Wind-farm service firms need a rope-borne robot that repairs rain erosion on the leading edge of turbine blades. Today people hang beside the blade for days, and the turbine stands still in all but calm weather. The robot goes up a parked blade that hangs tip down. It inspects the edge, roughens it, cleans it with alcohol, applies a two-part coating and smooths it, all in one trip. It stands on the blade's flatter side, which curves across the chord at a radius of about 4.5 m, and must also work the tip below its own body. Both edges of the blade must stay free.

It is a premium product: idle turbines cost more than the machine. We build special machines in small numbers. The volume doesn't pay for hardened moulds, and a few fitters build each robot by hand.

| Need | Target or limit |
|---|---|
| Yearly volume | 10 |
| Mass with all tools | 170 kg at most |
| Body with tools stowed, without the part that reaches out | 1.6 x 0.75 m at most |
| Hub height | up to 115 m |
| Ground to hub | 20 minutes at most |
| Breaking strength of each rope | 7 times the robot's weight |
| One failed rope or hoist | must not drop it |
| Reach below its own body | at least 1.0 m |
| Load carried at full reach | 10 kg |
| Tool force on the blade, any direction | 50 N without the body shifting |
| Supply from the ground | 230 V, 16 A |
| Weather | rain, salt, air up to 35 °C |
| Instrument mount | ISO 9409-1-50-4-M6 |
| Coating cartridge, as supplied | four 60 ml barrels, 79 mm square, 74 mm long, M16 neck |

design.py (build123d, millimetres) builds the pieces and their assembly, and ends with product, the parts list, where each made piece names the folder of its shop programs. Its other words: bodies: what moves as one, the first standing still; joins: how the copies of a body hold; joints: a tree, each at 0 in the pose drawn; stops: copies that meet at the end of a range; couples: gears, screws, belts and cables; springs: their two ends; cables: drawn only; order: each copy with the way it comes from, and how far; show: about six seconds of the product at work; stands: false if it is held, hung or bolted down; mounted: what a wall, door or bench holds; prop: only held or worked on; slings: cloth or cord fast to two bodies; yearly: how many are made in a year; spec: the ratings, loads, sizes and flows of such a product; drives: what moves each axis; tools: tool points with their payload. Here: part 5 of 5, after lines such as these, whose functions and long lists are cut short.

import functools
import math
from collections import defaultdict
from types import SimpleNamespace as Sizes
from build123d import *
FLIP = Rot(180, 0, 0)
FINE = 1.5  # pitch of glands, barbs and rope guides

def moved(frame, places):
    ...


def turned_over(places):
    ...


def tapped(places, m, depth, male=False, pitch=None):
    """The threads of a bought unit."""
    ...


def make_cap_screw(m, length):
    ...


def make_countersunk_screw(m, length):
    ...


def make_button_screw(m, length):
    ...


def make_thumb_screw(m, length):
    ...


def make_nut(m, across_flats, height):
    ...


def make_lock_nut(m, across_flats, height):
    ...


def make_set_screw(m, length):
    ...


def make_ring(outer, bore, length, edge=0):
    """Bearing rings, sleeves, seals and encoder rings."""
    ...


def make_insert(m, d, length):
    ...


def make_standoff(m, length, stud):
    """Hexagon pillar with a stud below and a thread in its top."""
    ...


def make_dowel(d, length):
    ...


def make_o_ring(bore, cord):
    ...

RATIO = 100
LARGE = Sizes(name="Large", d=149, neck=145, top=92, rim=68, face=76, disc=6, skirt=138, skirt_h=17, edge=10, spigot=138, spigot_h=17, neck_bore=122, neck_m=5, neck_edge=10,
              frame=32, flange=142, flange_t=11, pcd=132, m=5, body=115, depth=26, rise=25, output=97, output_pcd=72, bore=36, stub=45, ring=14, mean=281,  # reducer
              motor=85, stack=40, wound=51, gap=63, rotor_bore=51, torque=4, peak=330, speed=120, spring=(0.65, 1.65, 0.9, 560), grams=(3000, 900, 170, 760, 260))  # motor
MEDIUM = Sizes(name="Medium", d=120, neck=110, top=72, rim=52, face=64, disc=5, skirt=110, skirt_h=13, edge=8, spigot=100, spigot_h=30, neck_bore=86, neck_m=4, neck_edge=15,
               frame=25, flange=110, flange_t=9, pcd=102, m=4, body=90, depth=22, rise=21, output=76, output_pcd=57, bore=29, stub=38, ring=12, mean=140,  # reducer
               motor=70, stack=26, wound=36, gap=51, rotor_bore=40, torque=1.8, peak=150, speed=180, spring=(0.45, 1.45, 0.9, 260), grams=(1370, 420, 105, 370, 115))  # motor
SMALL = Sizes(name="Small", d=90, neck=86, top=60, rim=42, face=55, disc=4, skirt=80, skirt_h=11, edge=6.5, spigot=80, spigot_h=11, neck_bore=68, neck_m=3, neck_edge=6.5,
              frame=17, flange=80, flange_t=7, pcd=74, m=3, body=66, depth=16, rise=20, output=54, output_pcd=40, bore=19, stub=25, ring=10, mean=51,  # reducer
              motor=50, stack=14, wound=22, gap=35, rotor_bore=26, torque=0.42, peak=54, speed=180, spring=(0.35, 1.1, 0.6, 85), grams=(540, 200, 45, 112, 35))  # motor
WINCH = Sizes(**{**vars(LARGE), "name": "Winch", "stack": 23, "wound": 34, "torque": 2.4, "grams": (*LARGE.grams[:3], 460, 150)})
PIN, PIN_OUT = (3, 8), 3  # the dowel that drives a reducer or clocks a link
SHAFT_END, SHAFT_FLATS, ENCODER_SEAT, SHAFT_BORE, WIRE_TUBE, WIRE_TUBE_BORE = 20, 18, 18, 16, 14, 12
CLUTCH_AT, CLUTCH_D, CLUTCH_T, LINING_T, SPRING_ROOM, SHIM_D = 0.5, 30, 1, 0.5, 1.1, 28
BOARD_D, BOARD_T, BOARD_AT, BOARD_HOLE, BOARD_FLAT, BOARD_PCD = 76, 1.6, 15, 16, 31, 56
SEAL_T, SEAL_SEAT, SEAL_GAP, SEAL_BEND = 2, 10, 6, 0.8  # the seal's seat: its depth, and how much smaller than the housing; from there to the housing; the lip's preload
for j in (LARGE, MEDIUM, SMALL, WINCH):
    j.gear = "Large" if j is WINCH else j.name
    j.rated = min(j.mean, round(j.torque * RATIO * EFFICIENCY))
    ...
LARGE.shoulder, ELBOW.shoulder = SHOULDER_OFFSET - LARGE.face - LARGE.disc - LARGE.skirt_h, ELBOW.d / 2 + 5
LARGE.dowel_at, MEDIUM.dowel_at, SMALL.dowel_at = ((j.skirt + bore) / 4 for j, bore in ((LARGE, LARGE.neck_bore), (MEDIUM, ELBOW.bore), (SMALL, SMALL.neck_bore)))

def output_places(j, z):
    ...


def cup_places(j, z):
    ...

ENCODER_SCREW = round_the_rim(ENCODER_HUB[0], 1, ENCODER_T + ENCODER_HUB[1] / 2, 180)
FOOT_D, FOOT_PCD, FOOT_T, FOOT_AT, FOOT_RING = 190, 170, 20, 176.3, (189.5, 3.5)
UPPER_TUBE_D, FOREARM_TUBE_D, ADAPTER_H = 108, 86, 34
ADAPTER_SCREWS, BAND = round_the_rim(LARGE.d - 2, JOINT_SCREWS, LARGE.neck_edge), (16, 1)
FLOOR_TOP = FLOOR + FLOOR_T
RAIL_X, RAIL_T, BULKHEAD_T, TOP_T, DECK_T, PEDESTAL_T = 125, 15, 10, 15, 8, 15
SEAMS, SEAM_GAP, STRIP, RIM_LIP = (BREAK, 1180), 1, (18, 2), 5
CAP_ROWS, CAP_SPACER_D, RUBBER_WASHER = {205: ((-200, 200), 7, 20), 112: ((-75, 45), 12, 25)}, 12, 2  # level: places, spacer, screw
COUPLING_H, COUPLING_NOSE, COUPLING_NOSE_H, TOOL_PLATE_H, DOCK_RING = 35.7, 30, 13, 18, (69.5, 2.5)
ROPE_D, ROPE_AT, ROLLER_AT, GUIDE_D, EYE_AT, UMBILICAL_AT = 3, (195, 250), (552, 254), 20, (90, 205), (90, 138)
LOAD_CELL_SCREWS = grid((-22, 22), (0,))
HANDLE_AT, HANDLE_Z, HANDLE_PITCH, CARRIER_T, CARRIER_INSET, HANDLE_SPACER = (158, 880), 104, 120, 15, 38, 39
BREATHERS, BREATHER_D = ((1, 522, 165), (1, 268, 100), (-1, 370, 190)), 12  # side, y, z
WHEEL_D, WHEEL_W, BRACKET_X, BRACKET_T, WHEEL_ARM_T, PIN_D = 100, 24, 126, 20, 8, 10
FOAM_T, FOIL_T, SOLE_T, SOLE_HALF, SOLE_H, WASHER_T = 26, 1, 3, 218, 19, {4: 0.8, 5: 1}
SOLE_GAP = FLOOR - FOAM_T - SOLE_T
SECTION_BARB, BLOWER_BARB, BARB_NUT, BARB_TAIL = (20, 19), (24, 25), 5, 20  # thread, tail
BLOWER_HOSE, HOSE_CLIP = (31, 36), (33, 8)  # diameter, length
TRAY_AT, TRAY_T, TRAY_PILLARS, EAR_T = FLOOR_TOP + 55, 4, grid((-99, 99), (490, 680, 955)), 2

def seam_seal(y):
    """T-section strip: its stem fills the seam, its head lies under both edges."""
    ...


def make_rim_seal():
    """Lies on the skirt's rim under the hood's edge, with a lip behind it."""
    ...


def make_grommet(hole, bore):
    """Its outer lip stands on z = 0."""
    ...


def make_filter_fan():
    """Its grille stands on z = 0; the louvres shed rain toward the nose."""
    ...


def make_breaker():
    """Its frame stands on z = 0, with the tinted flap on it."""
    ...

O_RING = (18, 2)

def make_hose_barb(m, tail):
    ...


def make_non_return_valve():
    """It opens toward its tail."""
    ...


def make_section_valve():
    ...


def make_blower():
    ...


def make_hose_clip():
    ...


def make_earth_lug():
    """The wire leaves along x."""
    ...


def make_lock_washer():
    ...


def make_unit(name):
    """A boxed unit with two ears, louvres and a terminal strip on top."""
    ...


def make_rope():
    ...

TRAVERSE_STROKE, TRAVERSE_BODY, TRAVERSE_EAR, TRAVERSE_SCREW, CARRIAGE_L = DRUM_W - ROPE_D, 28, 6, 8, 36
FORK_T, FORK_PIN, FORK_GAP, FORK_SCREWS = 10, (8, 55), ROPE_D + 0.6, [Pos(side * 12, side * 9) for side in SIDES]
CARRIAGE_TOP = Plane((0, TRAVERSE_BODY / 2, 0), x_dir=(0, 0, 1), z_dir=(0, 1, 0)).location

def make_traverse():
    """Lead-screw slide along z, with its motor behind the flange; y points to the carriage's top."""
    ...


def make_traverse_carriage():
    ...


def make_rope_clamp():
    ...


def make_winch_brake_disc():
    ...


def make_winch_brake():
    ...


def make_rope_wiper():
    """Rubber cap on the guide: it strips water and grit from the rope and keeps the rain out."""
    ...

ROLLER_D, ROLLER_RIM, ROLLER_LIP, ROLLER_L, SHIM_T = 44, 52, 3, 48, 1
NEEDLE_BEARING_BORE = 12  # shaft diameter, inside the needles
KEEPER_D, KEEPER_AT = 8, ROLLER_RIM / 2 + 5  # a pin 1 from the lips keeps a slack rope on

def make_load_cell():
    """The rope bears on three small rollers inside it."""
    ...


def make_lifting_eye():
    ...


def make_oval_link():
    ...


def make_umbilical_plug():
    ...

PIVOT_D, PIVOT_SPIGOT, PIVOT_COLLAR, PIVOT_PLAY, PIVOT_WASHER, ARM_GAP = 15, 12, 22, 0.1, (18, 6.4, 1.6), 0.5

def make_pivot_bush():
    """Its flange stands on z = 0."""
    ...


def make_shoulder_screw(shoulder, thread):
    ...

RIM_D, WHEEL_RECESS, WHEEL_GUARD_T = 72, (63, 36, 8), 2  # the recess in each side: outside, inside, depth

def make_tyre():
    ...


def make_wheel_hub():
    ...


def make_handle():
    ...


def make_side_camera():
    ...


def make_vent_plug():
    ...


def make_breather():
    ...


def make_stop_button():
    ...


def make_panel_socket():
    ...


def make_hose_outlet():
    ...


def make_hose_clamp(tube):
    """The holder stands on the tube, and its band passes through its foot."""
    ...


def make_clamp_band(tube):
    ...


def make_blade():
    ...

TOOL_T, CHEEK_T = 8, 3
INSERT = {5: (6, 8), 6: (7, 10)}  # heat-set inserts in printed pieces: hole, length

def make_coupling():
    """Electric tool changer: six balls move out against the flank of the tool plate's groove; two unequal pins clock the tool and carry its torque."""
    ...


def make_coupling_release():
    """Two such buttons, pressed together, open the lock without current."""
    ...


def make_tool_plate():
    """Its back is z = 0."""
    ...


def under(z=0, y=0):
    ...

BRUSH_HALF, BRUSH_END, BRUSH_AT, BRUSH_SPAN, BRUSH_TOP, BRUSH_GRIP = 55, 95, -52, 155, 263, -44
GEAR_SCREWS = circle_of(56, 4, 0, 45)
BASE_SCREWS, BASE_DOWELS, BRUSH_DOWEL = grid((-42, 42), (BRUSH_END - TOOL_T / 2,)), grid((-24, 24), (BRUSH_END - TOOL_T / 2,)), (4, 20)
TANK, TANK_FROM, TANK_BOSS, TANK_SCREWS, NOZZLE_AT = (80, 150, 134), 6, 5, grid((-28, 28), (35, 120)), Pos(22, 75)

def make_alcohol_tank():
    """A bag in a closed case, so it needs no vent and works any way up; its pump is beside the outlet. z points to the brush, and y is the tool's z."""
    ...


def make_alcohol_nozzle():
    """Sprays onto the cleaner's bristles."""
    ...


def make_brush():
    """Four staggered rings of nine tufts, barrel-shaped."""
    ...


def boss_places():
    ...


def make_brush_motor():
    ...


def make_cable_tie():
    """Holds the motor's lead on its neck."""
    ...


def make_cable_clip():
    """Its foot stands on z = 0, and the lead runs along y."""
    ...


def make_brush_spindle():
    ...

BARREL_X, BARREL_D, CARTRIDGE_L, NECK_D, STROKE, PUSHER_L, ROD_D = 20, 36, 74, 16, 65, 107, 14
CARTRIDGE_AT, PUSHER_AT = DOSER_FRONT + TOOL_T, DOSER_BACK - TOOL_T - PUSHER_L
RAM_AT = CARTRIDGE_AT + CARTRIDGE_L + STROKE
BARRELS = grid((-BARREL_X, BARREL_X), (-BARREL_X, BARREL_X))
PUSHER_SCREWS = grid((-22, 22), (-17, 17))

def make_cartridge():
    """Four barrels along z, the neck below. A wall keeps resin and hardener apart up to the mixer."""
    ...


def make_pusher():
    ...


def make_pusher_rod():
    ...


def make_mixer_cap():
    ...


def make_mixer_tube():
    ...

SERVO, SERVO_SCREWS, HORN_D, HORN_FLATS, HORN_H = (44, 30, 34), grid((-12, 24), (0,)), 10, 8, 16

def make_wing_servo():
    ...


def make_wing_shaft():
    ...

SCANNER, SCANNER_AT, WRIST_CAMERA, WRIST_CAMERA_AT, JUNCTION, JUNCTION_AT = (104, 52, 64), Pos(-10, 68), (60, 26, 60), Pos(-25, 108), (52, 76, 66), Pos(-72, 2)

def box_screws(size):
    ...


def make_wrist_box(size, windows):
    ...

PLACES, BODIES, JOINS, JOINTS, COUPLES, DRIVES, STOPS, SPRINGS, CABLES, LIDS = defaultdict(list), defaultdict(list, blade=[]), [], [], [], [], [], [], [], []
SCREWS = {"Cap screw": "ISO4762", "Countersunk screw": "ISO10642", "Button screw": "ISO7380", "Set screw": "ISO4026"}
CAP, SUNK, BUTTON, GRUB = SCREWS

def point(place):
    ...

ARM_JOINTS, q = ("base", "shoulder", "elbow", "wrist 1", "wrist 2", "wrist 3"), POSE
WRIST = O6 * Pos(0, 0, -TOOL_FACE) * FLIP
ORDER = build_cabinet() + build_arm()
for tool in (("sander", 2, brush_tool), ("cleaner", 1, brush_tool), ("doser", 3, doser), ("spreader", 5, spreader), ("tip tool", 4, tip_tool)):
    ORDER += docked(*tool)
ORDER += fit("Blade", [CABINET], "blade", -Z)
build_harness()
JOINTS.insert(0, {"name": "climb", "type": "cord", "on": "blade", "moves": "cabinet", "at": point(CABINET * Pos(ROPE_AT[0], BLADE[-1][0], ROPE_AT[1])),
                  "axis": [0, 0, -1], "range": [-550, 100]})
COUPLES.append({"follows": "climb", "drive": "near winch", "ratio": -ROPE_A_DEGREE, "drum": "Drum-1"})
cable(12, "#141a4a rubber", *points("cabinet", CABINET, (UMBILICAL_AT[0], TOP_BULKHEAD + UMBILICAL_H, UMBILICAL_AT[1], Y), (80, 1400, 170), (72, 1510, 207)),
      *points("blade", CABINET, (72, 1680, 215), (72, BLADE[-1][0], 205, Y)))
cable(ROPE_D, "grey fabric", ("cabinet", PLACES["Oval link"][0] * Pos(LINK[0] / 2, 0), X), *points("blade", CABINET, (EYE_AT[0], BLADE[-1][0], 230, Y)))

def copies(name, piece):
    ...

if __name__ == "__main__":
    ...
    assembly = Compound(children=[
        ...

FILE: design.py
        *copies("Tray pillar", make_standoff(5, TRAY_AT - FLOOR_TOP, 6)),  # Tray pillar
        *copies("Sole pillar", make_standoff(5, SOLE_GAP, 6)),  # Sole pillar
        *copies("Dowel 3x8", make_dowel(*PIN)),  # Dowel 3x8
        *copies("Dowel 4x20", make_dowel(*BRUSH_DOWEL)),  # Dowel 4x20
        *copies("Dowel 6x14", make_dowel(6, 14)),  # Dowel 6x14
        *copies("Dowel 8x20", make_dowel(8, 20)),  # Dowel 8x20
        *copies("Dowel 8x55", make_dowel(*FORK_PIN)),  # Dowel 8x55
        *copies("Dowel 8x70", make_dowel(KEEPER_D, 70)),  # Dowel 8x70
        *copies("Dowel 10x28", make_dowel(10, 28)),  # Dowel 10x28
        *copies("Roller pin", make_dowel(NEEDLE_BEARING_BORE, 70)),  # Roller pin
        *copies("Insert M5", make_insert(5, *INSERT[5])),  # Insert M5
        *copies("Insert M6", make_insert(6, *INSERT[6])),  # Insert M6
        *copies("O-ring", make_o_ring(*O_RING)),  # O-ring
        *copies("Foot O-ring", make_o_ring(*FOOT_RING)),  # Foot O-ring
        *copies("Dock O-ring", make_o_ring(*DOCK_RING)),  # Dock O-ring
        *copies("Cover band", make_ring(LARGE.d - 2 + 2 * BAND[1], LARGE.d - 2.2, BAND[0])),  # Cover band
        *copies("Rim seal", make_rim_seal()),  # Rim seal
        *copies("Nose seam seal", seam_seal(SEAMS[0])),  # Nose seam seal
        *copies("Cap seam seal", seam_seal(SEAMS[1])),  # Cap seam seal
        *copies("Grommet 18", make_grommet(22, 18)),  # Grommet 18
        *copies("Grommet 26", make_grommet(30, 26)),  # Grommet 26
        *copies("Grommet 30", make_grommet(36, 30)),  # Grommet 30
        *copies("Cap spacer 7", make_ring(CAP_SPACER_D, 5.3, 7)),  # Cap spacer 7
        *copies("Cap spacer 12", make_ring(CAP_SPACER_D, 5.3, 12)),  # Cap spacer 12
        *copies("Rubber washer", make_ring(CAP_SPACER_D, 5, RUBBER_WASHER)),  # Rubber washer
        *copies("Rope wiper", make_rope_wiper()),  # Rope wiper
        *copies("Rope clamp", make_rope_clamp()),  # Rope clamp
        *copies("Filter fan", make_filter_fan()),  # Filter fan
        *copies("Cable tie", make_cable_tie()),  # Cable tie
        *copies("Cable clip", make_cable_clip()),  # Cable clip
        *copies("Lock nut M3", make_lock_nut(3, 5.5, 4)),  # Lock nut M3
        *copies("Sealing washer M4", make_ring(9, 4.3, WASHER_T[4])),  # Sealing washer M4
        *copies("Sealing washer M5", make_ring(10, 5.3, WASHER_T[5])),  # Sealing washer M5
        *copies("Thumb screw", make_thumb_screw(5, 16)),  # Thumb screw
        *copies("Earth lug", make_earth_lug()),  # Earth lug
        *copies("Lock washer", make_lock_washer()),  # Lock washer
        *copies("Breather", make_breather()),  # Breather
        *copies("Breather nut", make_nut(BREATHER_D, 15, 3)),  # Breather nut
        *copies("Thrust washer", make_ring(24, NEEDLE_BEARING_BORE + 0.1, SHIM_T)),  # Thrust washer
        *copies("Pivot bush", make_pivot_bush()),  # Pivot bush
        *copies("Pivot washer", make_ring(*PIVOT_WASHER)),  # Pivot washer
        *copies("Axle screw", make_shoulder_screw(WHEEL_W + 2, WHEEL_ARM_T)),  # Axle screw
        *copies("Wheel hub", make_wheel_hub()),  # Wheel hub
        *copies("Tyre", make_tyre()),  # Tyre
        *copies("Wheel guard", make_ring(*WHEEL_RECESS[:2], WHEEL_GUARD_T)),  # Wheel guard
        *copies("Section valve", make_section_valve()),  # Section valve
        *copies("Section barb", make_hose_barb(*SECTION_BARB)),  # Section barb
        *copies("Non-return valve", make_non_return_valve()),  # Non-return valve
        *copies("Blower hose", make_ring(BLOWER_HOSE[0], BLOWER_BARB[1] - 0.4, BLOWER_HOSE[1])),  # Blower hose
        *copies("Hose clip", make_hose_clip()),  # Hose clip
        *copies("Blower", make_blower()),  # Blower
        *copies("Main supply", make_unit("Main supply")),  # Main supply
        *copies("Control supply", make_unit("Control supply")),  # Control supply
        *copies("Fuse block 48 V", make_unit("Fuse block 48 V")),  # Fuse block 48 V
        *copies("Fuse block 24 V", make_unit("Fuse block 24 V")),  # Fuse block 24 V
        *copies("Winch driver", make_unit("Winch driver")),  # Winch driver
        *copies("Arm controller", make_unit("Arm controller")),  # Arm controller
        *copies("Computer", make_unit("Computer")),  # Computer
        *copies("Sole controller", make_unit("Sole controller")),  # Sole controller
        *copies("Breaker", make_breaker()),  # Breaker
        *copies("Contactor", make_unit("Contactor")),  # Contactor
        *copies("Safety relay", make_unit("Safety relay")),  # Safety relay
        *copies("Winch brake", make_winch_brake()),  # Winch brake
        *copies("Winch brake disc", make_winch_brake_disc()),  # Winch brake disc
        *copies("Rope", make_rope()),  # Rope
        *copies("Load cell", make_load_cell()),  # Load cell
        *copies("Traverse", make_traverse()),  # Traverse
        *copies("Traverse carriage", make_traverse_carriage()),  # Traverse carriage
        *copies("Lifting eye", make_lifting_eye()),  # Lifting eye
        *copies("Oval link", make_oval_link()),  # Oval link
        *copies("Umbilical plug", make_umbilical_plug()),  # Umbilical plug
        *copies("Handle", make_handle()),  # Handle
        *copies("Handle spacer", make_ring(18, 8.5, HANDLE_SPACER)),  # Handle spacer
        *copies("Side camera", make_side_camera()),  # Side camera
        *copies("Vent plug", make_vent_plug()),  # Vent plug
        *copies("Stop button", make_stop_button()),  # Stop button
        *copies("Panel socket", make_panel_socket()),  # Panel socket
        *copies("Panel nut", make_nut(20, 26, 5)),  # Panel nut
        *copies("Hose outlet", make_hose_outlet()),  # Hose outlet
        *copies("Hose clamp 108", make_hose_clamp(UPPER_TUBE_D)),  # Hose clamp 108
        *copies("Hose clamp 86", make_hose_clamp(FOREARM_TUBE_D)),  # Hose clamp 86
        *copies("Clamp band 108", make_clamp_band(UPPER_TUBE_D)),  # Clamp band 108
        *copies("Clamp band 86", make_clamp_band(FOREARM_TUBE_D)),  # Clamp band 86
        *copies("Coupling", make_coupling()),  # Coupling
        *copies("Coupling release", make_coupling_release()),  # Coupling release
        *copies("Tool plate", make_tool_plate()),  # Tool plate
        *copies("Laser scanner", make_wrist_box(SCANNER, ((-32, 16), (30, 24)))),  # Laser scanner
        *copies("Wrist camera", make_wrist_box(WRIST_CAMERA, ((0, 20),))),  # Wrist camera
        *copies("Junction box", make_wrist_box(JUNCTION, ())),  # Junction box
        *copies("Alcohol tank", make_alcohol_tank()),  # Alcohol tank
        *copies("Alcohol nozzle", make_alcohol_nozzle()),  # Alcohol nozzle
        *copies("Brush motor", make_brush_motor()),  # Brush motor
        *copies("Brush spindle", make_brush_spindle()),  # Brush spindle
        *copies("Sanding brush", make_brush()),  # Sanding brush
        *copies("Cleaning brush", make_brush()),  # Cleaning brush
        *copies("Pusher", make_pusher()),  # Pusher
        *copies("Pusher rod", make_pusher_rod()),  # Pusher rod
        *copies("Cartridge", make_cartridge()),  # Cartridge
        *copies("Mixer cap", make_mixer_cap()),  # Mixer cap
        *copies("Mixer tube", make_mixer_tube()),  # Mixer tube
        *copies("Wing servo", make_wing_servo()),  # Wing servo
        *copies("Wing shaft", make_wing_shaft()),  # Wing shaft
        *copies("Blade", make_blade()),  # Blade
        *copies("Button screw M3x12", make_button_screw(3, 12)),  # Button screw M3x12
        *copies("Button screw M4x10", make_button_screw(4, 10)),  # Button screw M4x10
        *copies("Button screw M4x12", make_button_screw(4, 12)),  # Button screw M4x12
        *copies("Button screw M5x10", make_button_screw(5, 10)),  # Button screw M5x10
        *copies("Button screw M5x12", make_button_screw(5, 12)),  # Button screw M5x12
        *copies("Button screw M5x16", make_button_screw(5, 16)),  # Button screw M5x16
        *copies("Button screw M5x20", make_button_screw(5, 20)),  # Button screw M5x20
        *copies("Button screw M5x25", make_button_screw(5, 25)),  # Button screw M5x25
        *copies("Button screw M6x12", make_button_screw(6, 12)),  # Button screw M6x12
        *copies("Button screw M6x16", make_button_screw(6, 16)),  # Button screw M6x16
        *copies("Cap screw M3x6", make_cap_screw(3, 6)),  # Cap screw M3x6
        *copies("Cap screw M3x10", make_cap_screw(3, 10)),  # Cap screw M3x10
        *copies("Cap screw M3x12", make_cap_screw(3, 12)),  # Cap screw M3x12
        *copies("Cap screw M3x16", make_cap_screw(3, 16)),  # Cap screw M3x16
        *copies("Cap screw M3x30", make_cap_screw(3, 30)),  # Cap screw M3x30
        *copies("Cap screw M3x45", make_cap_screw(3, 45)),  # Cap screw M3x45
        *copies("Cap screw M3x55", make_cap_screw(3, 55)),  # Cap screw M3x55
        *copies("Cap screw M3x60", make_cap_screw(3, 60)),  # Cap screw M3x60
        *copies("Cap screw M3x75", make_cap_screw(3, 75)),  # Cap screw M3x75
        *copies("Cap screw M4x6", make_cap_screw(4, 6)),  # Cap screw M4x6
        *copies("Cap screw M4x10", make_cap_screw(4, 10)),  # Cap screw M4x10
        *copies("Cap screw M4x12", make_cap_screw(4, 12)),  # Cap screw M4x12
        *copies("Cap screw M4x16", make_cap_screw(4, 16)),  # Cap screw M4x16
        *copies("Cap screw M4x18", make_cap_screw(4, 18)),  # Cap screw M4x18
        *copies("Cap screw M4x20", make_cap_screw(4, 20)),  # Cap screw M4x20
        *copies("Cap screw M4x30", make_cap_screw(4, 30)),  # Cap screw M4x30
        *copies("Cap screw M5x12", make_cap_screw(5, 12)),  # Cap screw M5x12
        *copies("Cap screw M5x16", make_cap_screw(5, 16)),  # Cap screw M5x16
        *copies("Cap screw M5x20", make_cap_screw(5, 20)),  # Cap screw M5x20
        *copies("Cap screw M5x35", make_cap_screw(5, 35)),  # Cap screw M5x35
        *copies("Cap screw M5x50", make_cap_screw(5, 50)),  # Cap screw M5x50
        *copies("Cap screw M6x25", make_cap_screw(6, 25)),  # Cap screw M6x25
        *copies("Cap screw M8x35", make_cap_screw(8, 35)),  # Cap screw M8x35
        *copies("Cap screw M8x55", make_cap_screw(8, 55)),  # Cap screw M8x55
        *copies("Countersunk screw M3x8", make_countersunk_screw(3, 8)),  # Countersunk screw M3x8
        *copies("Countersunk screw M3x20", make_countersunk_screw(3, 20)),  # Countersunk screw M3x20
        *copies("Countersunk screw M4x10", make_countersunk_screw(4, 10)),  # Countersunk screw M4x10
        *copies("Countersunk screw M4x20", make_countersunk_screw(4, 20)),  # Countersunk screw M4x20
        *copies("Countersunk screw M5x12", make_countersunk_screw(5, 12)),  # Countersunk screw M5x12
        *copies("Countersunk screw M5x16", make_countersunk_screw(5, 16)),  # Countersunk screw M5x16
        *copies("Countersunk screw M5x20", make_countersunk_screw(5, 20)),  # Countersunk screw M5x20
        *copies("Countersunk screw M6x20", make_countersunk_screw(6, 20)),  # Countersunk screw M6x20
        *copies("Countersunk screw M6x25", make_countersunk_screw(6, 25)),  # Countersunk screw M6x25
        *copies("Countersunk screw M6x30", make_countersunk_screw(6, 30)),  # Countersunk screw M6x30
        *copies("Set screw M3x4", make_set_screw(3, 4)),  # Set screw M3x4
        *copies("Set screw M5x10", make_set_screw(5, 10)),  # Set screw M5x10
        *copies("Set screw M5x25", make_set_screw(5, 25)),  # Set screw M5x25
    ])

BLUE, DEEP_BLUE, PALE_BLUE, GREY, BLACK, ALUMINIUM = "#2588c8 paint", "#1a5a9c paint", "#a6c9d6 paint", "#8a8782 paint", "#1c1c20 paint", "aluminium 6061-T6"


def made(name, material, finish):
    return {"folder": name.lower().replace(" ", "_"), "material": material, "finish": finish}


def bought(what, material, finish, grams, **more):
    return {"bought": what, "material": material, "finish": finish, "grams": grams, **more}


def screw(kind, size):
    return {"bought": f"{SCREWS[kind]} {size}", "finish": "stainless steel" if kind == BUTTON else "zinc steel"}


def reducer_name(j):
    return f"strain wave reducer, hollow unit {j.frame} with crossed roller bearing and motor pilot, {RATIO} to 1, {j.mean} N m continuous, bore {j.bore}, input with two drive slots"


def motor_name(j):
    return f"frameless torque motor {j.motor} x {j.stack}, 48 V, {j.torque} N m"


def seal_name(j):
    return f"V-ring seal for a {j.d - SEAL_SEAT} seat, free bore 3 % under it, fitted width {SEAL_GAP}, greased"


def spring_name(j):
    return "clutch disc spring with a flat curve {} x {} x {}, free height {}, fitted {}, {} N as fitted".format(CLUTCH_D, SHAFT_END + 0.4, *j.spring)


COUPLING_NAME = "electric ball-lock tool changer 70, 24 V, with hand release, two locating pins and switched contacts of 15 A for 48 V, 24 V and signals, locking side"
TRAVERSE_NAME = f"linear actuator with lead screw, rail-guided carriage, stepper motor 24 V and home switch, 200 N, stroke {TRAVERSE_STROKE}, IP65"


def pillar_threads(m, length, stud):
    return tapped([Pos()], m, stud, True) + tapped([Pos(0, 0, length)], m, 2.4 * m)


def arm_at(*angles):
    return dict(zip(ARM_JOINTS, angles))


product = {
    "name": "Wind turbine blade maintenance robot",
    "yearly": 10,
    "pieces": {
        "Backplate": made("Backplate", ALUMINIUM, "bright aluminium"),
        "Rail": made("Rail", ALUMINIUM, "bright aluminium"),
        "Nose bulkhead": made("Nose bulkhead", ALUMINIUM, "bright aluminium"),
        "Top bulkhead": made("Top bulkhead", ALUMINIUM, "bright aluminium"),
        "Deck": made("Deck", ALUMINIUM, "bright aluminium"),
        "Pedestal": made("Pedestal", ALUMINIUM, "bright aluminium"),
        "Tray": made("Tray", ALUMINIUM, "bright aluminium"),
        "Handle carrier": made("Handle carrier", ALUMINIUM, "bright aluminium"),
        "Cup plate": made("Cup plate", ALUMINIUM, "bright aluminium"),
        "Port sleeve": made("Port sleeve", ALUMINIUM, "bright aluminium"),
        "Manifold": made("Manifold", ALUMINIUM, "bright aluminium"),
        "Drum hub": made("Drum hub", ALUMINIUM, "bright aluminium"),
        "Drum": made("Drum", ALUMINIUM, "bright aluminium"),
        "Rope guide": made("Rope guide", ALUMINIUM, "bright aluminium"),
        "Rope roller": made("Rope roller", ALUMINIUM, "bright aluminium"),
        "Roller hanger": made("Roller hanger", ALUMINIUM, "bright aluminium"),
        "Rope fork": made("Rope fork", ALUMINIUM, "bright aluminium"),
        "Nose hood": made("Nose hood", "ASA", BLUE),
        "Hood": made("Hood", "ASA", BLUE),
        "Top cap": made("Top cap", "ASA", BLUE),
        "Skirt": made("Skirt", "ASA", DEEP_BLUE),
        "Sole tray": made("Sole tray", "aluminium 5052-H32", DEEP_BLUE),
        "Middle pad": made("Middle pad", "foam", "black foam"),
        "Outer pad": made("Outer pad", "foam", "black foam"),
        "Pad wedge": made("Pad wedge", "ABS", "black plastic"),
        "Middle foil": made("Middle foil", "rubber", "black rubber"),
        "Outer foil": made("Outer foil", "rubber", "black rubber"),
        "Near cup": made("Near cup", "PA12", "#a9a59d paint"),
        "Far cup": made("Far cup", "PA12", "#a9a59d paint"),
        "Camera flange": made("Camera flange", ALUMINIUM, BLUE),
        "Hatch": made("Hatch", ALUMINIUM, BLUE),
        "Hatch gasket": made("Hatch gasket", "foam", "black foam"),
        "Panel gasket": made("Panel gasket", "foam", "black foam"),
        "Bracket seal": bought("self-adhesive EPDM sponge strip 7 x 17, by the metre", "foam", "black foam", 3),
        "Drum guard": made("Drum guard", "PA12", "dark grey paint"),
        "Service panel": made("Service panel", ALUMINIUM, "#77746f paint"),
        "Wheel bracket": made("Wheel bracket", ALUMINIUM, BLACK),
        "Wheel arm": made("Wheel arm", ALUMINIUM, BLACK),
        "Pivot pin": made("Pivot pin", "stainless steel 303", "stainless steel"),
        "Wheel spring": made("Wheel spring", "spring steel", "steel"),
        "Winch shaft": made("Winch shaft", "steel C45", "blackened steel"),
        "Winch motor cup": made("Winch motor cup", ALUMINIUM, "bright aluminium"),

        "Winch motor stator": bought(motor_name(WINCH), "laminated steel, copper", "copper", WINCH.grams[3]),
        "Winch motor rotor": bought(motor_name(WINCH), "steel, NdFeB", "dark grey steel", WINCH.grams[4]),
        "Large housing": made("Large housing", "aluminium A356", GREY),
        "Large lid": made("Large lid", "PA12", PALE_BLUE),
        "Large lid gasket": made("Large lid gasket", "foam", "black foam"),
        "Large skirt gasket": made("Large skirt gasket", "foam", "black foam"),
        "Large output flange": made("Large output flange", ALUMINIUM, GREY),
        "Large rotor shaft": made("Large rotor shaft", "steel C45", "blackened steel"),
        "Large motor cup": made("Large motor cup", ALUMINIUM, "bright aluminium"),
        "Large wire tube": made("Large wire tube", ALUMINIUM, "bright aluminium"),
        "Large reducer case": bought(reducer_name(LARGE), "alloy steel", "grey steel", LARGE.grams[0], threads=tapped(cup_places(LARGE, LARGE.rear), 3, 10)),
        "Large reducer output": bought(reducer_name(LARGE), "bearing steel", "bright steel", LARGE.grams[1],
                                       threads=tapped(output_places(LARGE, -LARGE.face), LARGE.m, 2.4 * LARGE.m)),
        "Large reducer input": bought(reducer_name(LARGE), "alloy steel", "bright steel", LARGE.grams[2]),
        "Large motor stator": bought(motor_name(LARGE), "laminated steel, copper", "copper", LARGE.grams[3]),
        "Large motor rotor": bought(motor_name(LARGE), "steel, NdFeB", "dark grey steel", LARGE.grams[4]),
        "Large seal ring": bought(seal_name(LARGE), "rubber NBR", "black rubber", LARGE.d // 20),
        "Large disc spring": bought(spring_name(LARGE), "spring steel", "blackened steel", 2),
        "Medium housing": made("Medium housing", "aluminium A356", GREY),
        "Medium lid": made("Medium lid", "PA12", PALE_BLUE),
        "Medium lid gasket": made("Medium lid gasket", "foam", "black foam"),
        "Medium skirt gasket": made("Medium skirt gasket", "foam", "black foam"),
        "Medium output flange": made("Medium output flange", ALUMINIUM, GREY),
        "Medium rotor shaft": made("Medium rotor shaft", "steel C45", "blackened steel"),
        "Medium motor cup": made("Medium motor cup", ALUMINIUM, "bright aluminium"),
        "Medium wire tube": made("Medium wire tube", ALUMINIUM, "bright aluminium"),
        "Medium reducer case": bought(reducer_name(MEDIUM), "alloy steel", "grey steel", MEDIUM.grams[0], threads=tapped(cup_places(MEDIUM, MEDIUM.rear), 3, 10)),
        "Medium reducer output": bought(reducer_name(MEDIUM), "bearing steel", "bright steel", MEDIUM.grams[1],
                                        threads=tapped(output_places(MEDIUM, -MEDIUM.face), MEDIUM.m, 2.4 * MEDIUM.m)),
        "Medium reducer input": bought(reducer_name(MEDIUM), "alloy steel", "bright steel", MEDIUM.grams[2]),
        "Medium motor stator": bought(motor_name(MEDIUM), "laminated steel, copper", "copper", MEDIUM.grams[3]),
        "Medium motor rotor": bought(motor_name(MEDIUM), "steel, NdFeB", "dark grey steel", MEDIUM.grams[4]),
        "Medium seal ring": bought(seal_name(MEDIUM), "rubber NBR", "black rubber", MEDIUM.d // 20),
        "Medium disc spring": bought(spring_name(MEDIUM), "spring steel", "blackened steel", 1.4),
        "Small housing": made("Small housing", "aluminium A356", GREY),
        "Small lid": made("Small lid", "PA12", PALE_BLUE),
        "Small lid gasket": made("Small lid gasket", "foam", "black foam"),
        "Small skirt gasket": made("Small skirt gasket", "foam", "black foam"),
        "Small output flange": made("Small output flange", ALUMINIUM, GREY),
        "Small rotor shaft": made("Small rotor shaft", "steel C45", "blackened steel"),
        "Small motor cup": made("Small motor cup", ALUMINIUM, "bright aluminium"),
        "Small wire tube": made("Small wire tube", ALUMINIUM, "bright aluminium"),
        "Small reducer case": bought(reducer_name(SMALL), "alloy steel", "grey steel", SMALL.grams[0], threads=tapped(cup_places(SMALL, SMALL.rear), 3, 10)),
        "Small reducer output": bought(reducer_name(SMALL), "bearing steel", "bright steel", SMALL.grams[1],
                                       threads=tapped(output_places(SMALL, -SMALL.face), SMALL.m, 2.4 * SMALL.m)),
        "Small reducer input": bought(reducer_name(SMALL), "alloy steel", "bright steel", SMALL.grams[2]),
        "Small motor stator": bought(motor_name(SMALL), "laminated steel, copper", "copper", SMALL.grams[3]),
        "Small motor rotor": bought(motor_name(SMALL), "steel, NdFeB", "dark grey steel", SMALL.grams[4]),
        "Small seal ring": bought(seal_name(SMALL), "rubber NBR", "black rubber", SMALL.d // 20),
        "Small disc spring": bought(spring_name(SMALL), "spring steel", "blackened steel", 1.2),
        "Elbow housing": made("Elbow housing", "aluminium A356", GREY),
        "Arm foot": made("Arm foot", ALUMINIUM, "#4c4c4e paint"),
        "Tube adapter": made("Tube adapter", ALUMINIUM, "bright aluminium"),
        "Upper arm tube": made("Upper arm tube", ALUMINIUM, "bright aluminium"),
        "Forearm tube": made("Forearm tube", ALUMINIUM, "bright aluminium"),
        "Tool flange": made("Tool flange", ALUMINIUM, "bright aluminium"),
        "Brake star": made("Brake star", "steel C45", "bright steel"),
        "Friction washer": made("Friction washer", "steel C45", "blackened steel"),
        "Brake lining": made("Brake lining", "phenolic laminate", "#5a4632 plastic"),
        "Tube bush": made("Tube bush", "acetal (POM)", "white plastic"),
        "Joint board": made("Joint board", "FR4", "green plastic"),
        "Large joint board": made("Large joint board", "FR4", "green plastic"),
        "Heat block": made("Heat block", ALUMINIUM, "bright aluminium"),
        "Wrist plate": made("Wrist plate", ALUMINIUM, BLACK),
        "Coupling riser": made("Coupling riser", ALUMINIUM, "bright aluminium"),
        "Brush base": made("Brush base", ALUMINIUM, "bright aluminium"),
        "Brush end": made("Brush end", ALUMINIUM, "bright aluminium"),
        "Brush rib": made("Brush rib", ALUMINIUM, "bright aluminium"),
        "Brush motor plate": made("Brush motor plate", ALUMINIUM, "bright aluminium"),
        "Brush hub": made("Brush hub", ALUMINIUM, "bright aluminium"),
        "Doser plate": made("Doser plate", ALUMINIUM, "bright aluminium"),
        "Doser end": made("Doser end", ALUMINIUM, "bright aluminium"),
        "Doser cheek": made("Doser cheek", ALUMINIUM, "bright aluminium"),
        "Loading cheek": made("Loading cheek", ALUMINIUM, "bright aluminium"),
        "Brush top": made("Brush top", ALUMINIUM, BLACK),
        "Brush cheek": made("Brush cheek", ALUMINIUM, "#e2ddd2 paint"),
        "Plunger": made("Plunger", "PA12", "dark grey paint"),
        "Spreader body": made("Spreader body", "PA12", "dark grey paint"),
        "Wing": made("Wing", "PA12", "dark grey paint"),
        "Tip shoe": made("Tip shoe", "PA12", "dark grey paint"),
        "Spreader band": made("Spreader band", "fabric", "black fabric"),
        "Tip pad": made("Tip pad", "foam", "black foam"),
        "Roller bearing cup": bought("drawn cup needle bearing HK1212, 12 x 18 x 12", "case-hardened sheet steel", "bright steel", 5.5),
        "Roller bearing needles": bought("drawn cup needle bearing HK1212, 12 x 18 x 12", "bearing steel 100Cr6 needles in a steel cage", "bright steel", 4.5),
        "Rotor bearing outer ring": {"bought": "BEARING 6804"},
        "Rotor bearing inner ring": {"bought": "BEARING 6804"},
        "Brush bearing outer ring": {"bought": "BEARING 6901"},
        "Brush bearing inner ring": {"bought": "BEARING 6901"},
        "Rotor encoder ring": bought("magnetic encoder ring 28, bore 18, incremental", "steel", "dark grey steel", 8),
        "Output encoder ring": bought("magnetic encoder ring 28 on a hub, bore 14, absolute 19 bit", "aluminium, ferrite", "dark grey steel", 10, threads=tapped(ENCODER_SCREW, 3, 4)),
        "Wave washer": bought("wave spring washer for a 32 mm bearing, free height 3, 50 N as fitted", "spring steel", "blackened steel", 0.8, flexible=True),
        "Clutch spacer": bought("spacer ring 23.5 x 20 x 3.5", "steel", "steel", 3),
        "Shim 0.2": bought("shim ring DIN 988 20 x 28 x 0.2, picked from 0.1 to 0.5 at assembly", "steel", "steel", 0.5),
        "Shim 0.5": bought("shim ring DIN 988 20 x 28 x 0.5, picked from 0.3 to 0.8 at assembly", "steel", "steel", 1.2),
        "Circlip 15": bought("shaft circlip DIN 471 15 x 1, groove 14.3 x 1.1, stainless", "stainless steel", "stainless steel", 0.7),
        "Circlip 20": bought("shaft circlip DIN 471 20 x 1.2, groove 19 x 1.3", "spring steel", "blackened spring steel", 1.3),
        "Circlip 40": bought("shaft circlip DIN 471 40 x 1.75, groove 37.5 x 1.85", "spring steel", "blackened spring steel", 6),
        "Encoder reader": bought("magnetic encoder read head, board mount, 3.3 V", "epoxy", "black plastic", 1),
        "Brake solenoid": bought("pull solenoid 48 V 3 W with sprung locking pin 4, hardened and guided in its block", "steel", "zinc steel", 18),
        "Board pillar": bought("hexagon standoff M3 x 15, male and female", "brass", "brass", 2, threads=pillar_threads(3, BOARD_AT, 5)),
        "Heat pad": bought("self-adhesive insulating thermal gap pad 24 x 20 x 3.5, 5 W/m K", "silicone rubber", "grey rubber", 5),
        "Tray pillar": bought("hexagon standoff M5 x 55, male and female", "steel", "zinc steel", 28, threads=pillar_threads(5, TRAY_AT - FLOOR_TOP, 6)),
        "Sole pillar": bought("hexagon standoff M5 x 17, male and female", "steel", "zinc steel", 8, threads=pillar_threads(5, SOLE_GAP, 6)),
        "Dowel 3x8": {"bought": "ISO2338 3x8"},
        "Dowel 4x20": {"bought": "ISO2338 4x20"},
        "Dowel 6x14": {"bought": "ISO2338 6x14"},
        "Dowel 8x20": {"bought": "ISO2338 8x20"},
        "Dowel 8x55": bought("hardened and ground dowel pin ISO 8734 8 x 55, stainless", "stainless steel", "stainless steel", 22),
        "Dowel 8x70": {"bought": "ISO2338 8x70"},
        "Dowel 10x28": {"bought": "ISO2338 10x28"},
        "Roller pin": bought("hardened and ground dowel pin ISO 8734 12 x 70", "bearing steel", "bright steel", 62),
        "Insert M5": {"bought": "INSERT M5x8"},
        "Insert M6": {"bought": "INSERT M6x10"},
        "O-ring": {"bought": "ORING 18x2"},
        "Foot O-ring": {"bought": "ORING 189.5x3.5"},
        "Dock O-ring": {"bought": "ORING 69.5x2.5"},
        "Cover band": bought("flat rubber band 142 x 16 x 1, stretched to 147", "rubber EPDM", "black rubber", 9),
        "Rim seal": bought("L-section edge seal, by the metre", "rubber EPDM", "black rubber", 70),
        "Nose seam seal": bought("T-section seam seal 18, by the metre", "rubber EPDM", "black rubber", 45),
        "Cap seam seal": bought("T-section seam seal 18, by the metre", "rubber EPDM", "black rubber", 42),
        "Grommet 18": bought("rubber grommet, bore 18, for a 22 hole", "rubber EPDM", "black rubber", 2),
        "Grommet 26": bought("rubber grommet, bore 26, for a 30 hole", "rubber EPDM", "black rubber", 3),
        "Grommet 30": bought("rubber grommet, bore 30, for a 36 hole", "rubber EPDM", "black rubber", 4),
        "Cap spacer 7": bought("rubber spacer 12 x 5.3 x 7", "rubber EPDM", "black rubber", 1),
        "Cap spacer 12": bought("rubber spacer 12 x 5.3 x 12", "rubber EPDM", "black rubber", 1.3),
        "Rubber washer": bought("rubber sealing washer 12 x 5 x 2", "rubber EPDM", "black rubber", 0.3),
        "Rope wiper": bought("rubber end cap 26, pierced for a 3 mm rope", "rubber EPDM", "#6e2222 rubber", 5),
        "Rope clamp": bought("grooved clamp plate for 3 mm rope, two M4", "stainless steel", "stainless steel", 10),
        "Filter fan": bought("filter fan 24 V 8 W, 100 m3/h, IP55, cut-out 124", "ABS", "dark grey plastic", 480),
        "Cable tie": bought("cable tie 4.8 x 250", "PA6", "white plastic", 1.5, flexible=True),
        "Cable clip": bought("self-adhesive cable clip 12 x 12 for a 6 mm lead", "PA6", "black plastic", 0.5),
        "Lock nut M3": {"bought": "ISO10511 M3"},
        "Sealing washer M4": {"bought": "NYLON M4"},
        "Sealing washer M5": {"bought": "NYLON M5"},
        "Thumb screw": bought("knurled thumb screw M5 x 16, with collar, head 20 x 11.5", "stainless steel 303", "blackened steel", 16,
                              threads=tapped([Pos()], 5, 16, True)),
        "Earth lug": bought("bare ring terminal 4 mm2, M5", "copper, tinned", "tin", 1.5),
        "Lock washer": bought("spring lock washer M5, DIN 127 B, 5.1 x 9.2 x 1.2", "zinc steel", "zinc steel", 0.4),
        "Breather": bought("membrane breather M12 x 1.5, head 18", "stainless steel", "stainless steel", 12, threads=tapped([Pos()], BREATHER_D, 10, True, FINE)),
        "Breather nut": bought("gland lock nut M12 x 1.5", "brass", "nickel", 2, threads=tapped([Pos(0, 0, 3)], BREATHER_D, 3, False, FINE)),
        "Thrust washer": bought("polymer thrust washer 12 x 24 x 1", "acetal", "white plastic", 0.5),
        "Pivot bush": bought("flanged polymer plain bearing 15 x 17 x 7, flange 23 x 1, dry running, 80 MPa", "PA6-GF30", "dark grey plastic", 0.8),
        "Pivot washer": bought("large washer ISO 7093 M6, 6.4 x 18 x 1.6", "stainless steel", "stainless steel", 2.8),
        "Axle screw": bought("low head shoulder screw 10 x 26, M8, class 12.9", "alloy steel", "zinc steel", 24, threads=tapped([Pos()], 8, WHEEL_ARM_T, True)),
        "Wheel hub": bought("polyurethane wheel 100 x 24 with ball bearings, bore 10", "aluminium", "bright aluminium", 130),
        "Tyre": bought("polyurethane wheel 100 x 24 with ball bearings, bore 10", "polyurethane", "black rubber", 90),
        "Wheel guard": bought("polyurethane wheel 100 x 24 with ball bearings, bore 10", "PA6", "black plastic", 5),
        "Section valve": bought("2/2 vacuum valve 24 V 3 W, bore 16, with pressure sensor", "aluminium", "black plastic", 190),
        "Section barb": bought("hose barb M20 x 1.5, tail 19", "aluminium", "bright aluminium", 14, threads=tapped([Pos()], SECTION_BARB[0], 10, True, FINE)),
        "Non-return valve": bought("disc non-return valve for vacuum, M24 x 1.5 to tail 25, bore 20, opens at 0.3 kPa", "aluminium", "bright aluminium", 36,
                                   threads=tapped([Pos()], BLOWER_BARB[0], 10, True, FINE)),
        "Blower hose": bought("reinforced vacuum hose 25 x 31", "rubber NBR", "black rubber", 13),
        "Hose clip": bought("spring band hose clip 31", "spring steel", "zinc steel", 8, flexible=True),
        "Blower": bought("brushless vacuum blower 48 V 300 W, 20 kPa, with filter and speed input, inlet 25", "aluminium", "grey aluminium", 2100),
        "Main supply": bought("enclosed power supply 230 V to 48 V 3000 W, 62 A, with fan", "mixed", "grey aluminium", 4000),
        "Control supply": bought("enclosed power supply 230 V to 24 V 480 W, 20 A", "mixed", "grey aluminium", 1300),
        "Fuse block 48 V": bought("fuse block 58 V DC with two feeds: 2 x 10 A, and 30 A and 2 x 20 A", "mixed", "black plastic", 260),
        "Fuse block 24 V": bought("fuse block 24 V DC: 10 A, 5 A, 2 x 4 A, 2 x 3 A and 1 A", "mixed", "black plastic", 220),
        "Winch driver": bought("servo drive 48 V 20 A, logic 24 V, with brake output, geared stepper output, braking resistor and safe stop 1", "mixed", "black plastic", 800),
        "Arm controller": bought("robot controller 48 V 30 A and 24 V, with safe stop 1, braking-energy board, RS485, and switched 48 V and 24 V tool outputs for wrist and docks", "mixed", "grey aluminium", 2800),
        "Computer": bought("fanless computer 24 V 25 W with wireless transceiver", "mixed", BLACK, 900),
        "Sole controller": bought("I/O module 24 V, 8 valve outputs, 8 pressure inputs, 2 speed outputs", "mixed", "grey plastic", 300),
        "Breaker": bought("flush circuit breaker 230 V 16 A under a sealed flap, IP67, with 30 mA residual-current trip, surge arrester and earth stud", "mixed", "#26262a plastic", 360),
        "Contactor": bought("safety contactor 48 V DC 80 A, coil 24 V", "mixed", "grey plastic", 450),
        "Safety relay": bought("two-channel safety relay 24 V, with instant contacts and contacts delayed by 0.5 s", "mixed", "yellow plastic", 200),
        "Winch brake": bought("spring-applied brake 4 N m, 24 V, bore 20 with two flats, 82 x 26, with encoder reader", "steel", "blackened steel", 780),
        "Winch brake disc": bought("spring-applied brake 4 N m, 24 V, bore 20 with two flats, 82 x 26, with encoder reader", "steel, friction lining", "steel", 70),
        "Rope": bought("HMPE rope 3 mm, 12 kN, 130 m, wound", "rope", "light grey fabric", 750),
        "Load cell": bought("three-roller rope load cell 3 kN with end switch, 24 V", "aluminium", "grey aluminium", 130, threads=tapped(LOAD_CELL_SCREWS, 4, 10)),
        "Traverse": bought(TRAVERSE_NAME, "aluminium, steel", "grey aluminium", 380),
        "Traverse carriage": bought(TRAVERSE_NAME, "aluminium, steel", "bright steel", 80, threads=tapped(moved(CARRIAGE_TOP, FORK_SCREWS), 4, 8)),
        "Lifting eye": bought("lifting point M12 with oval link 107 x 57", "steel", "zinc steel", 460, threads=tapped([Pos()], 12, TOP_T, True)),
        "Oval link": bought("lifting point M12 with oval link 107 x 57", "steel", "steel", 180),
        "Umbilical plug": bought("circular connector M20 x 1.5 with cord grip, 230 V 16 A, earth and data, IP67", "brass", "nickel", 160,
                                 threads=tapped([Pos()], 20, TOP_T, True, FINE)),
        "Handle": bought("bridge handle 120, counterbored for M8", "PA6-GF30", "black plastic", 70),
        "Handle spacer": bought("spacer sleeve 18 x 8.5 x 39", "aluminium", BLACK, 21),
        "Side camera": bought("wide-angle camera 20 mm, IP67, 24 V", "aluminium", "black plastic", 35),
        "Vent plug": bought("rubber vent plug 34 with membrane", "rubber EPDM", "black rubber", 20),
        "Stop button": bought("emergency stop button 40, two channels, M20", "plastic", "red plastic", 70, threads=tapped([Pos()], 20, 12, True, FINE)),
        "Panel socket": bought("circular service socket M20 with cap, IP67", "plastic", "black plastic", 35, threads=tapped([Pos()], 20, 12, True, FINE)),
        "Panel nut": bought("panel nut M20 x 1.5", "brass", "nickel", 8, threads=tapped([Pos(0, 0, 5)], 20, 5, False, FINE)),
        "Hose outlet": bought("flanged elbow for corrugated conduit 38", "PA6", "black plastic", 70),
        "Hose clamp 108": bought("band clamp 108 with holder for conduit 38", "PA6", "black plastic", 22),
        "Hose clamp 86": bought("band clamp 86 with holder for conduit 38", "PA6", "black plastic", 22),
        "Clamp band 108": bought("band clamp 108 with holder for conduit 38", "stainless steel", "stainless steel", 38),
        "Clamp band 86": bought("band clamp 86 with holder for conduit 38", "stainless steel", "stainless steel", 30),
        "Coupling": bought(COUPLING_NAME, "aluminium, steel", BLACK, 476),
        "Coupling release": bought(COUPLING_NAME, "aluminium", "red plastic", 2),
        "Tool plate": bought("tool changer plate 70 with contacts behind blocking diodes and sprung ball seat, tool side", "aluminium, steel", BLACK, 190),
        "Laser scanner": bought("laser line scanner 24 V 6 W, IP67", "aluminium", "#b5b0a4 paint", 750, threads=tapped(box_screws(SCANNER), 4, 10)),
        "Wrist camera": bought("inspection camera 12 MP, 24 V, IP67", "aluminium", "black plastic", 220, threads=tapped(box_screws(WRIST_CAMERA), 4, 10)),
        "Junction box": bought("junction box IP67 with conduit entry and three sockets", "aluminium", "#8f8b82 paint", 260, threads=tapped(box_screws(JUNCTION), 4, 10)),
        "Alcohol tank": bought("sealed bag-in-case tank 1 l for isopropyl alcohol with dosing pump 24 V, filled", "mixed", "#8d8b86 plastic", 1250,
                               threads=tapped(TANK_SCREWS, 4, 11) + tapped([NOZZLE_AT * Pos(0, 0, TOOL_T)], 6, 10)),
        "Alcohol nozzle": bought("flat spray nozzle M6 with check valve", "stainless steel", "stainless steel", 5, threads=tapped([Pos()], 6, 7, True)),
        "Brush motor": bought("brushless angle gear motor 48 V 250 W, 600 rpm, 3 N m, with driver", "aluminium, steel", "#26262a plastic", 2300,
                              threads=tapped(moved(under(BRUSH_SPAN, BRUSH_AT), GEAR_SCREWS), 5, 12) + tapped(boss_places(), 6, 12)),
        "Brush spindle": bought("brushless angle gear motor 48 V 250 W, 600 rpm, 3 N m, with driver", "steel", "steel", 100),
        "Sanding brush": bought("roller brush 150 x 120 with abrasive flaps, bore 40, two drive holes", "fibre, abrasive cloth", "#6f6242 plastic", 420),
        "Cleaning brush": bought("roller brush 150 x 120, tampico fibre, bore 40, two drive holes", "fibre", "#d9b04e plastic", 340),
        "Pusher": bought("linear actuator 24 V, 500 N, stroke 65, lead screw, with encoder", "aluminium", "grey aluminium", 560,
                         threads=tapped(moved(Pos(0, 0, PUSHER_L), PUSHER_SCREWS), 4, 10)),
        "Pusher rod": bought("linear actuator 24 V, 500 N, stroke 65, lead screw, with encoder", "steel", "steel", 90,
                             threads=tapped([Pos(0, 0, RAM_AT + 14 - PUSHER_AT)], 6, 12, True)),
        "Cartridge": bought("cartridge of two-part coating, four barrels of 60 ml, neck M16", "PP", "white plastic", 360,
                            threads=tapped([Pos(0, 0, -TOOL_T)], NECK_D, 10, True)),
        "Mixer cap": bought("angled static mixer, M16", "PP", "#1b2f8f plastic", 25, threads=tapped([FLIP], NECK_D, 12)),
        "Mixer tube": bought("angled static mixer, M16", "PP", "#cfe0ec plastic", 20),
        "Wing servo": bought("servo actuator 24 V, 2 N m, with driver", "aluminium", "black plastic", 110, threads=tapped(turned_over(SERVO_SCREWS), 4, 9)),
        "Wing shaft": bought("servo actuator 24 V, 2 N m, with driver", "steel", "steel", 20, threads=tapped([Pos(0, 0, SERVO[2] + HORN_H)], 4, 12)),
        "Blade": {"bought": "tip of a wind-turbine blade", "material": "glass fibre", "grams": 24000, "finish": "#d8d4cc paint", "prop": True},
        # Cap and set screws are zinc-flake steel 12.9 and 45H, countersunk screws 10.9, the covers' button screws stainless A2.
        # All go in with thread locker, but for those of hood, hatch and brush bases; the thumb screws have a locking patch.
        # Barbs, non-return valves, nozzle and the countersunk screws round the arm's skirts and tubes go in with thread sealant.
        **{name: screw(*name.rsplit(" ", 1)) for name in PLACES if name.rpartition(" ")[0] in SCREWS},
    },
    # The five tools are listed with the cabinet, on whose docks they ride. In use the arm locks onto a tool's upper plate and its dock lets go
    "bodies": dict(BODIES),
    # "snap" between a tool plate and its dock is the coupling's ball lock, which stays shut without current and is opened by its motor or its two red buttons
    # "press" on a threaded insert is a knurled insert melted into the print
    # "glue" on a winch's brake disc holds its hub, on which the disc floats
    "joins": JOINS,
    # The arm's ranges are those of its joints. With the hose on, the controller keeps each within the hose's loop, and clear of cabinet and tools
    # The climb is the 650 mm that fit on this piece of blade. The drums hold 130 m, from the ground to the nacelle
    "joints": JOINTS,
    # The robot hangs on both ropes, each winch on its own driver, and each rope turns its roller. The climb follows the near winch alone
    "couples": COUPLES,
    "stops": STOPS,
    "springs": SPRINGS,
    "slings": [["Spreader band-1", "inner wing", "outer wing"]],
    # Rated is the lesser of the reducer's continuous torque and what the motor gives through it. Either winch holds the whole robot alone.
    "drives": DRIVES,
    "tools": [{"on": "Tool flange-1", "at": point(WRIST), "payload_kg": 10}],
    # Supply: 230 V 16 A comes up the umbilical to the breaker, whose earth goes to a stud on the tray. Frame, hatch and panel are bonded to it by their screws, on seats left bare.
    # The umbilical's data pair goes to the computer, the ground station's stop to the safety relay.
    # 48 V 62 A, main supply, to its fuse block: straight for the two blowers (6 A each, fused 10 A), and through both contactors for the arm controller
    # (15 A, 30 A at peak, fused 30 A) and the two winch drivers (8 A each, 20 A at peak, fused 20 A). The arm doesn't move while the winches run, so 52 A is the most.
    # 24 V 20 A, control supply, to its fuse block: arm controller 10 A, sole controller 5 A, winch drivers 4 A each, computer and safety relay 3 A each, fan 1 A.
    # Arm controller: one bus (48 V and RS485) through all six joints to the wrist's coupling. Each joint board drives its motor and brake solenoid, reads both encoder rings,
    # and lowers the current when the thermistor at its bridge passes 100 C.
    # Arm controller, by the hose: 24 V and signals for laser scanner, wrist camera and coupling. The coupling's contacts are switched, and feed only the tool that the arm holds:
    # 48 V to a brush motor (5 A, 11 A at peak, on contacts of 15 A), 24 V to the cleaner's pump, the pusher or the wing servos.
    # Arm controller, by one bus a side: the six docks' lock motors, and the same switched outputs to their contacts, for a test run (48 V 10.5 A for both brushes, 24 V 3 A).
    # Each drive has a lead to both of its tool's plates, whose diodes keep the open one dead.
    # Winch drivers: motor, 24 V brake and encoder by one cable, load cell and end switch by another, and by a third the level wind, which they gear to the drum's encoder.
    # Sole controller: six valves with their pressure sensors, and the blowers' speed: 15 kPa to work (3.2 kN), 8 kPa to travel (1.7 kN); the wheels' springs push back with 0.5 kN.
    # Computer: side cameras and service sockets. The filter fan carries off 400 W with 12 K of rise.
    # Stop button: two channels to the safety relay. It tells the drives to brake and cuts the tool outputs of wrist and docks at once,
    # and drops both contactors 0.5 s later; the brakes set, vacuum stays on.
    # If the power fails at speed, the brake stars slip between their linings.
    "cables": CABLES,
    "order": ORDER,
    "show": [
        {"move": {"near winch": 180, "far winch": 180, "near winch fork": ROPE_D / 2, "far winch fork": ROPE_D / 2, "sander brush": 1080, "cleaner brush": 1080},
         "seconds": 1.5, "steady": True},
        {"move": arm_at(36, 56, -30, 28, 18, -35), "seconds": 1.2},
        {"move": arm_at(58, 43, -2, 32, 19, -60), "seconds": 1.2},
        {"move": {**arm_at(73, 65, -28, -17, 42, -100), "plunger": STROKE, "inner wing": -15, "outer wing": -15}, "seconds": 1.2},
        {"move": arm_at(0, 0, 0, 0, 0, 0), "seconds": 1.2},
    ],
    "stands": False,  # it hangs on its ropes, and its sole draws it to the blade
    "mounted": ["Blade-1"],
    "spec": {"grams": 150000, "volts": 230, "watts": 3400, "flows": [
        {"of": "coating", "bar": 1.2, "in": point(PLACES["Cartridge"][0] * BARRELS[0] * Pos(0, 0, 8)), "out": point(PLACES["Mixer tube"][0] * Pos(0, 0, 130)), "bore": 2},
        {"of": "air", "bar": -0.15, "in": point(PLACES["Port sleeve"][0]), "out": point(PLACES["Blower"][0] * Pos(0, 0, 10)), "bore": 15},
    ]},
}
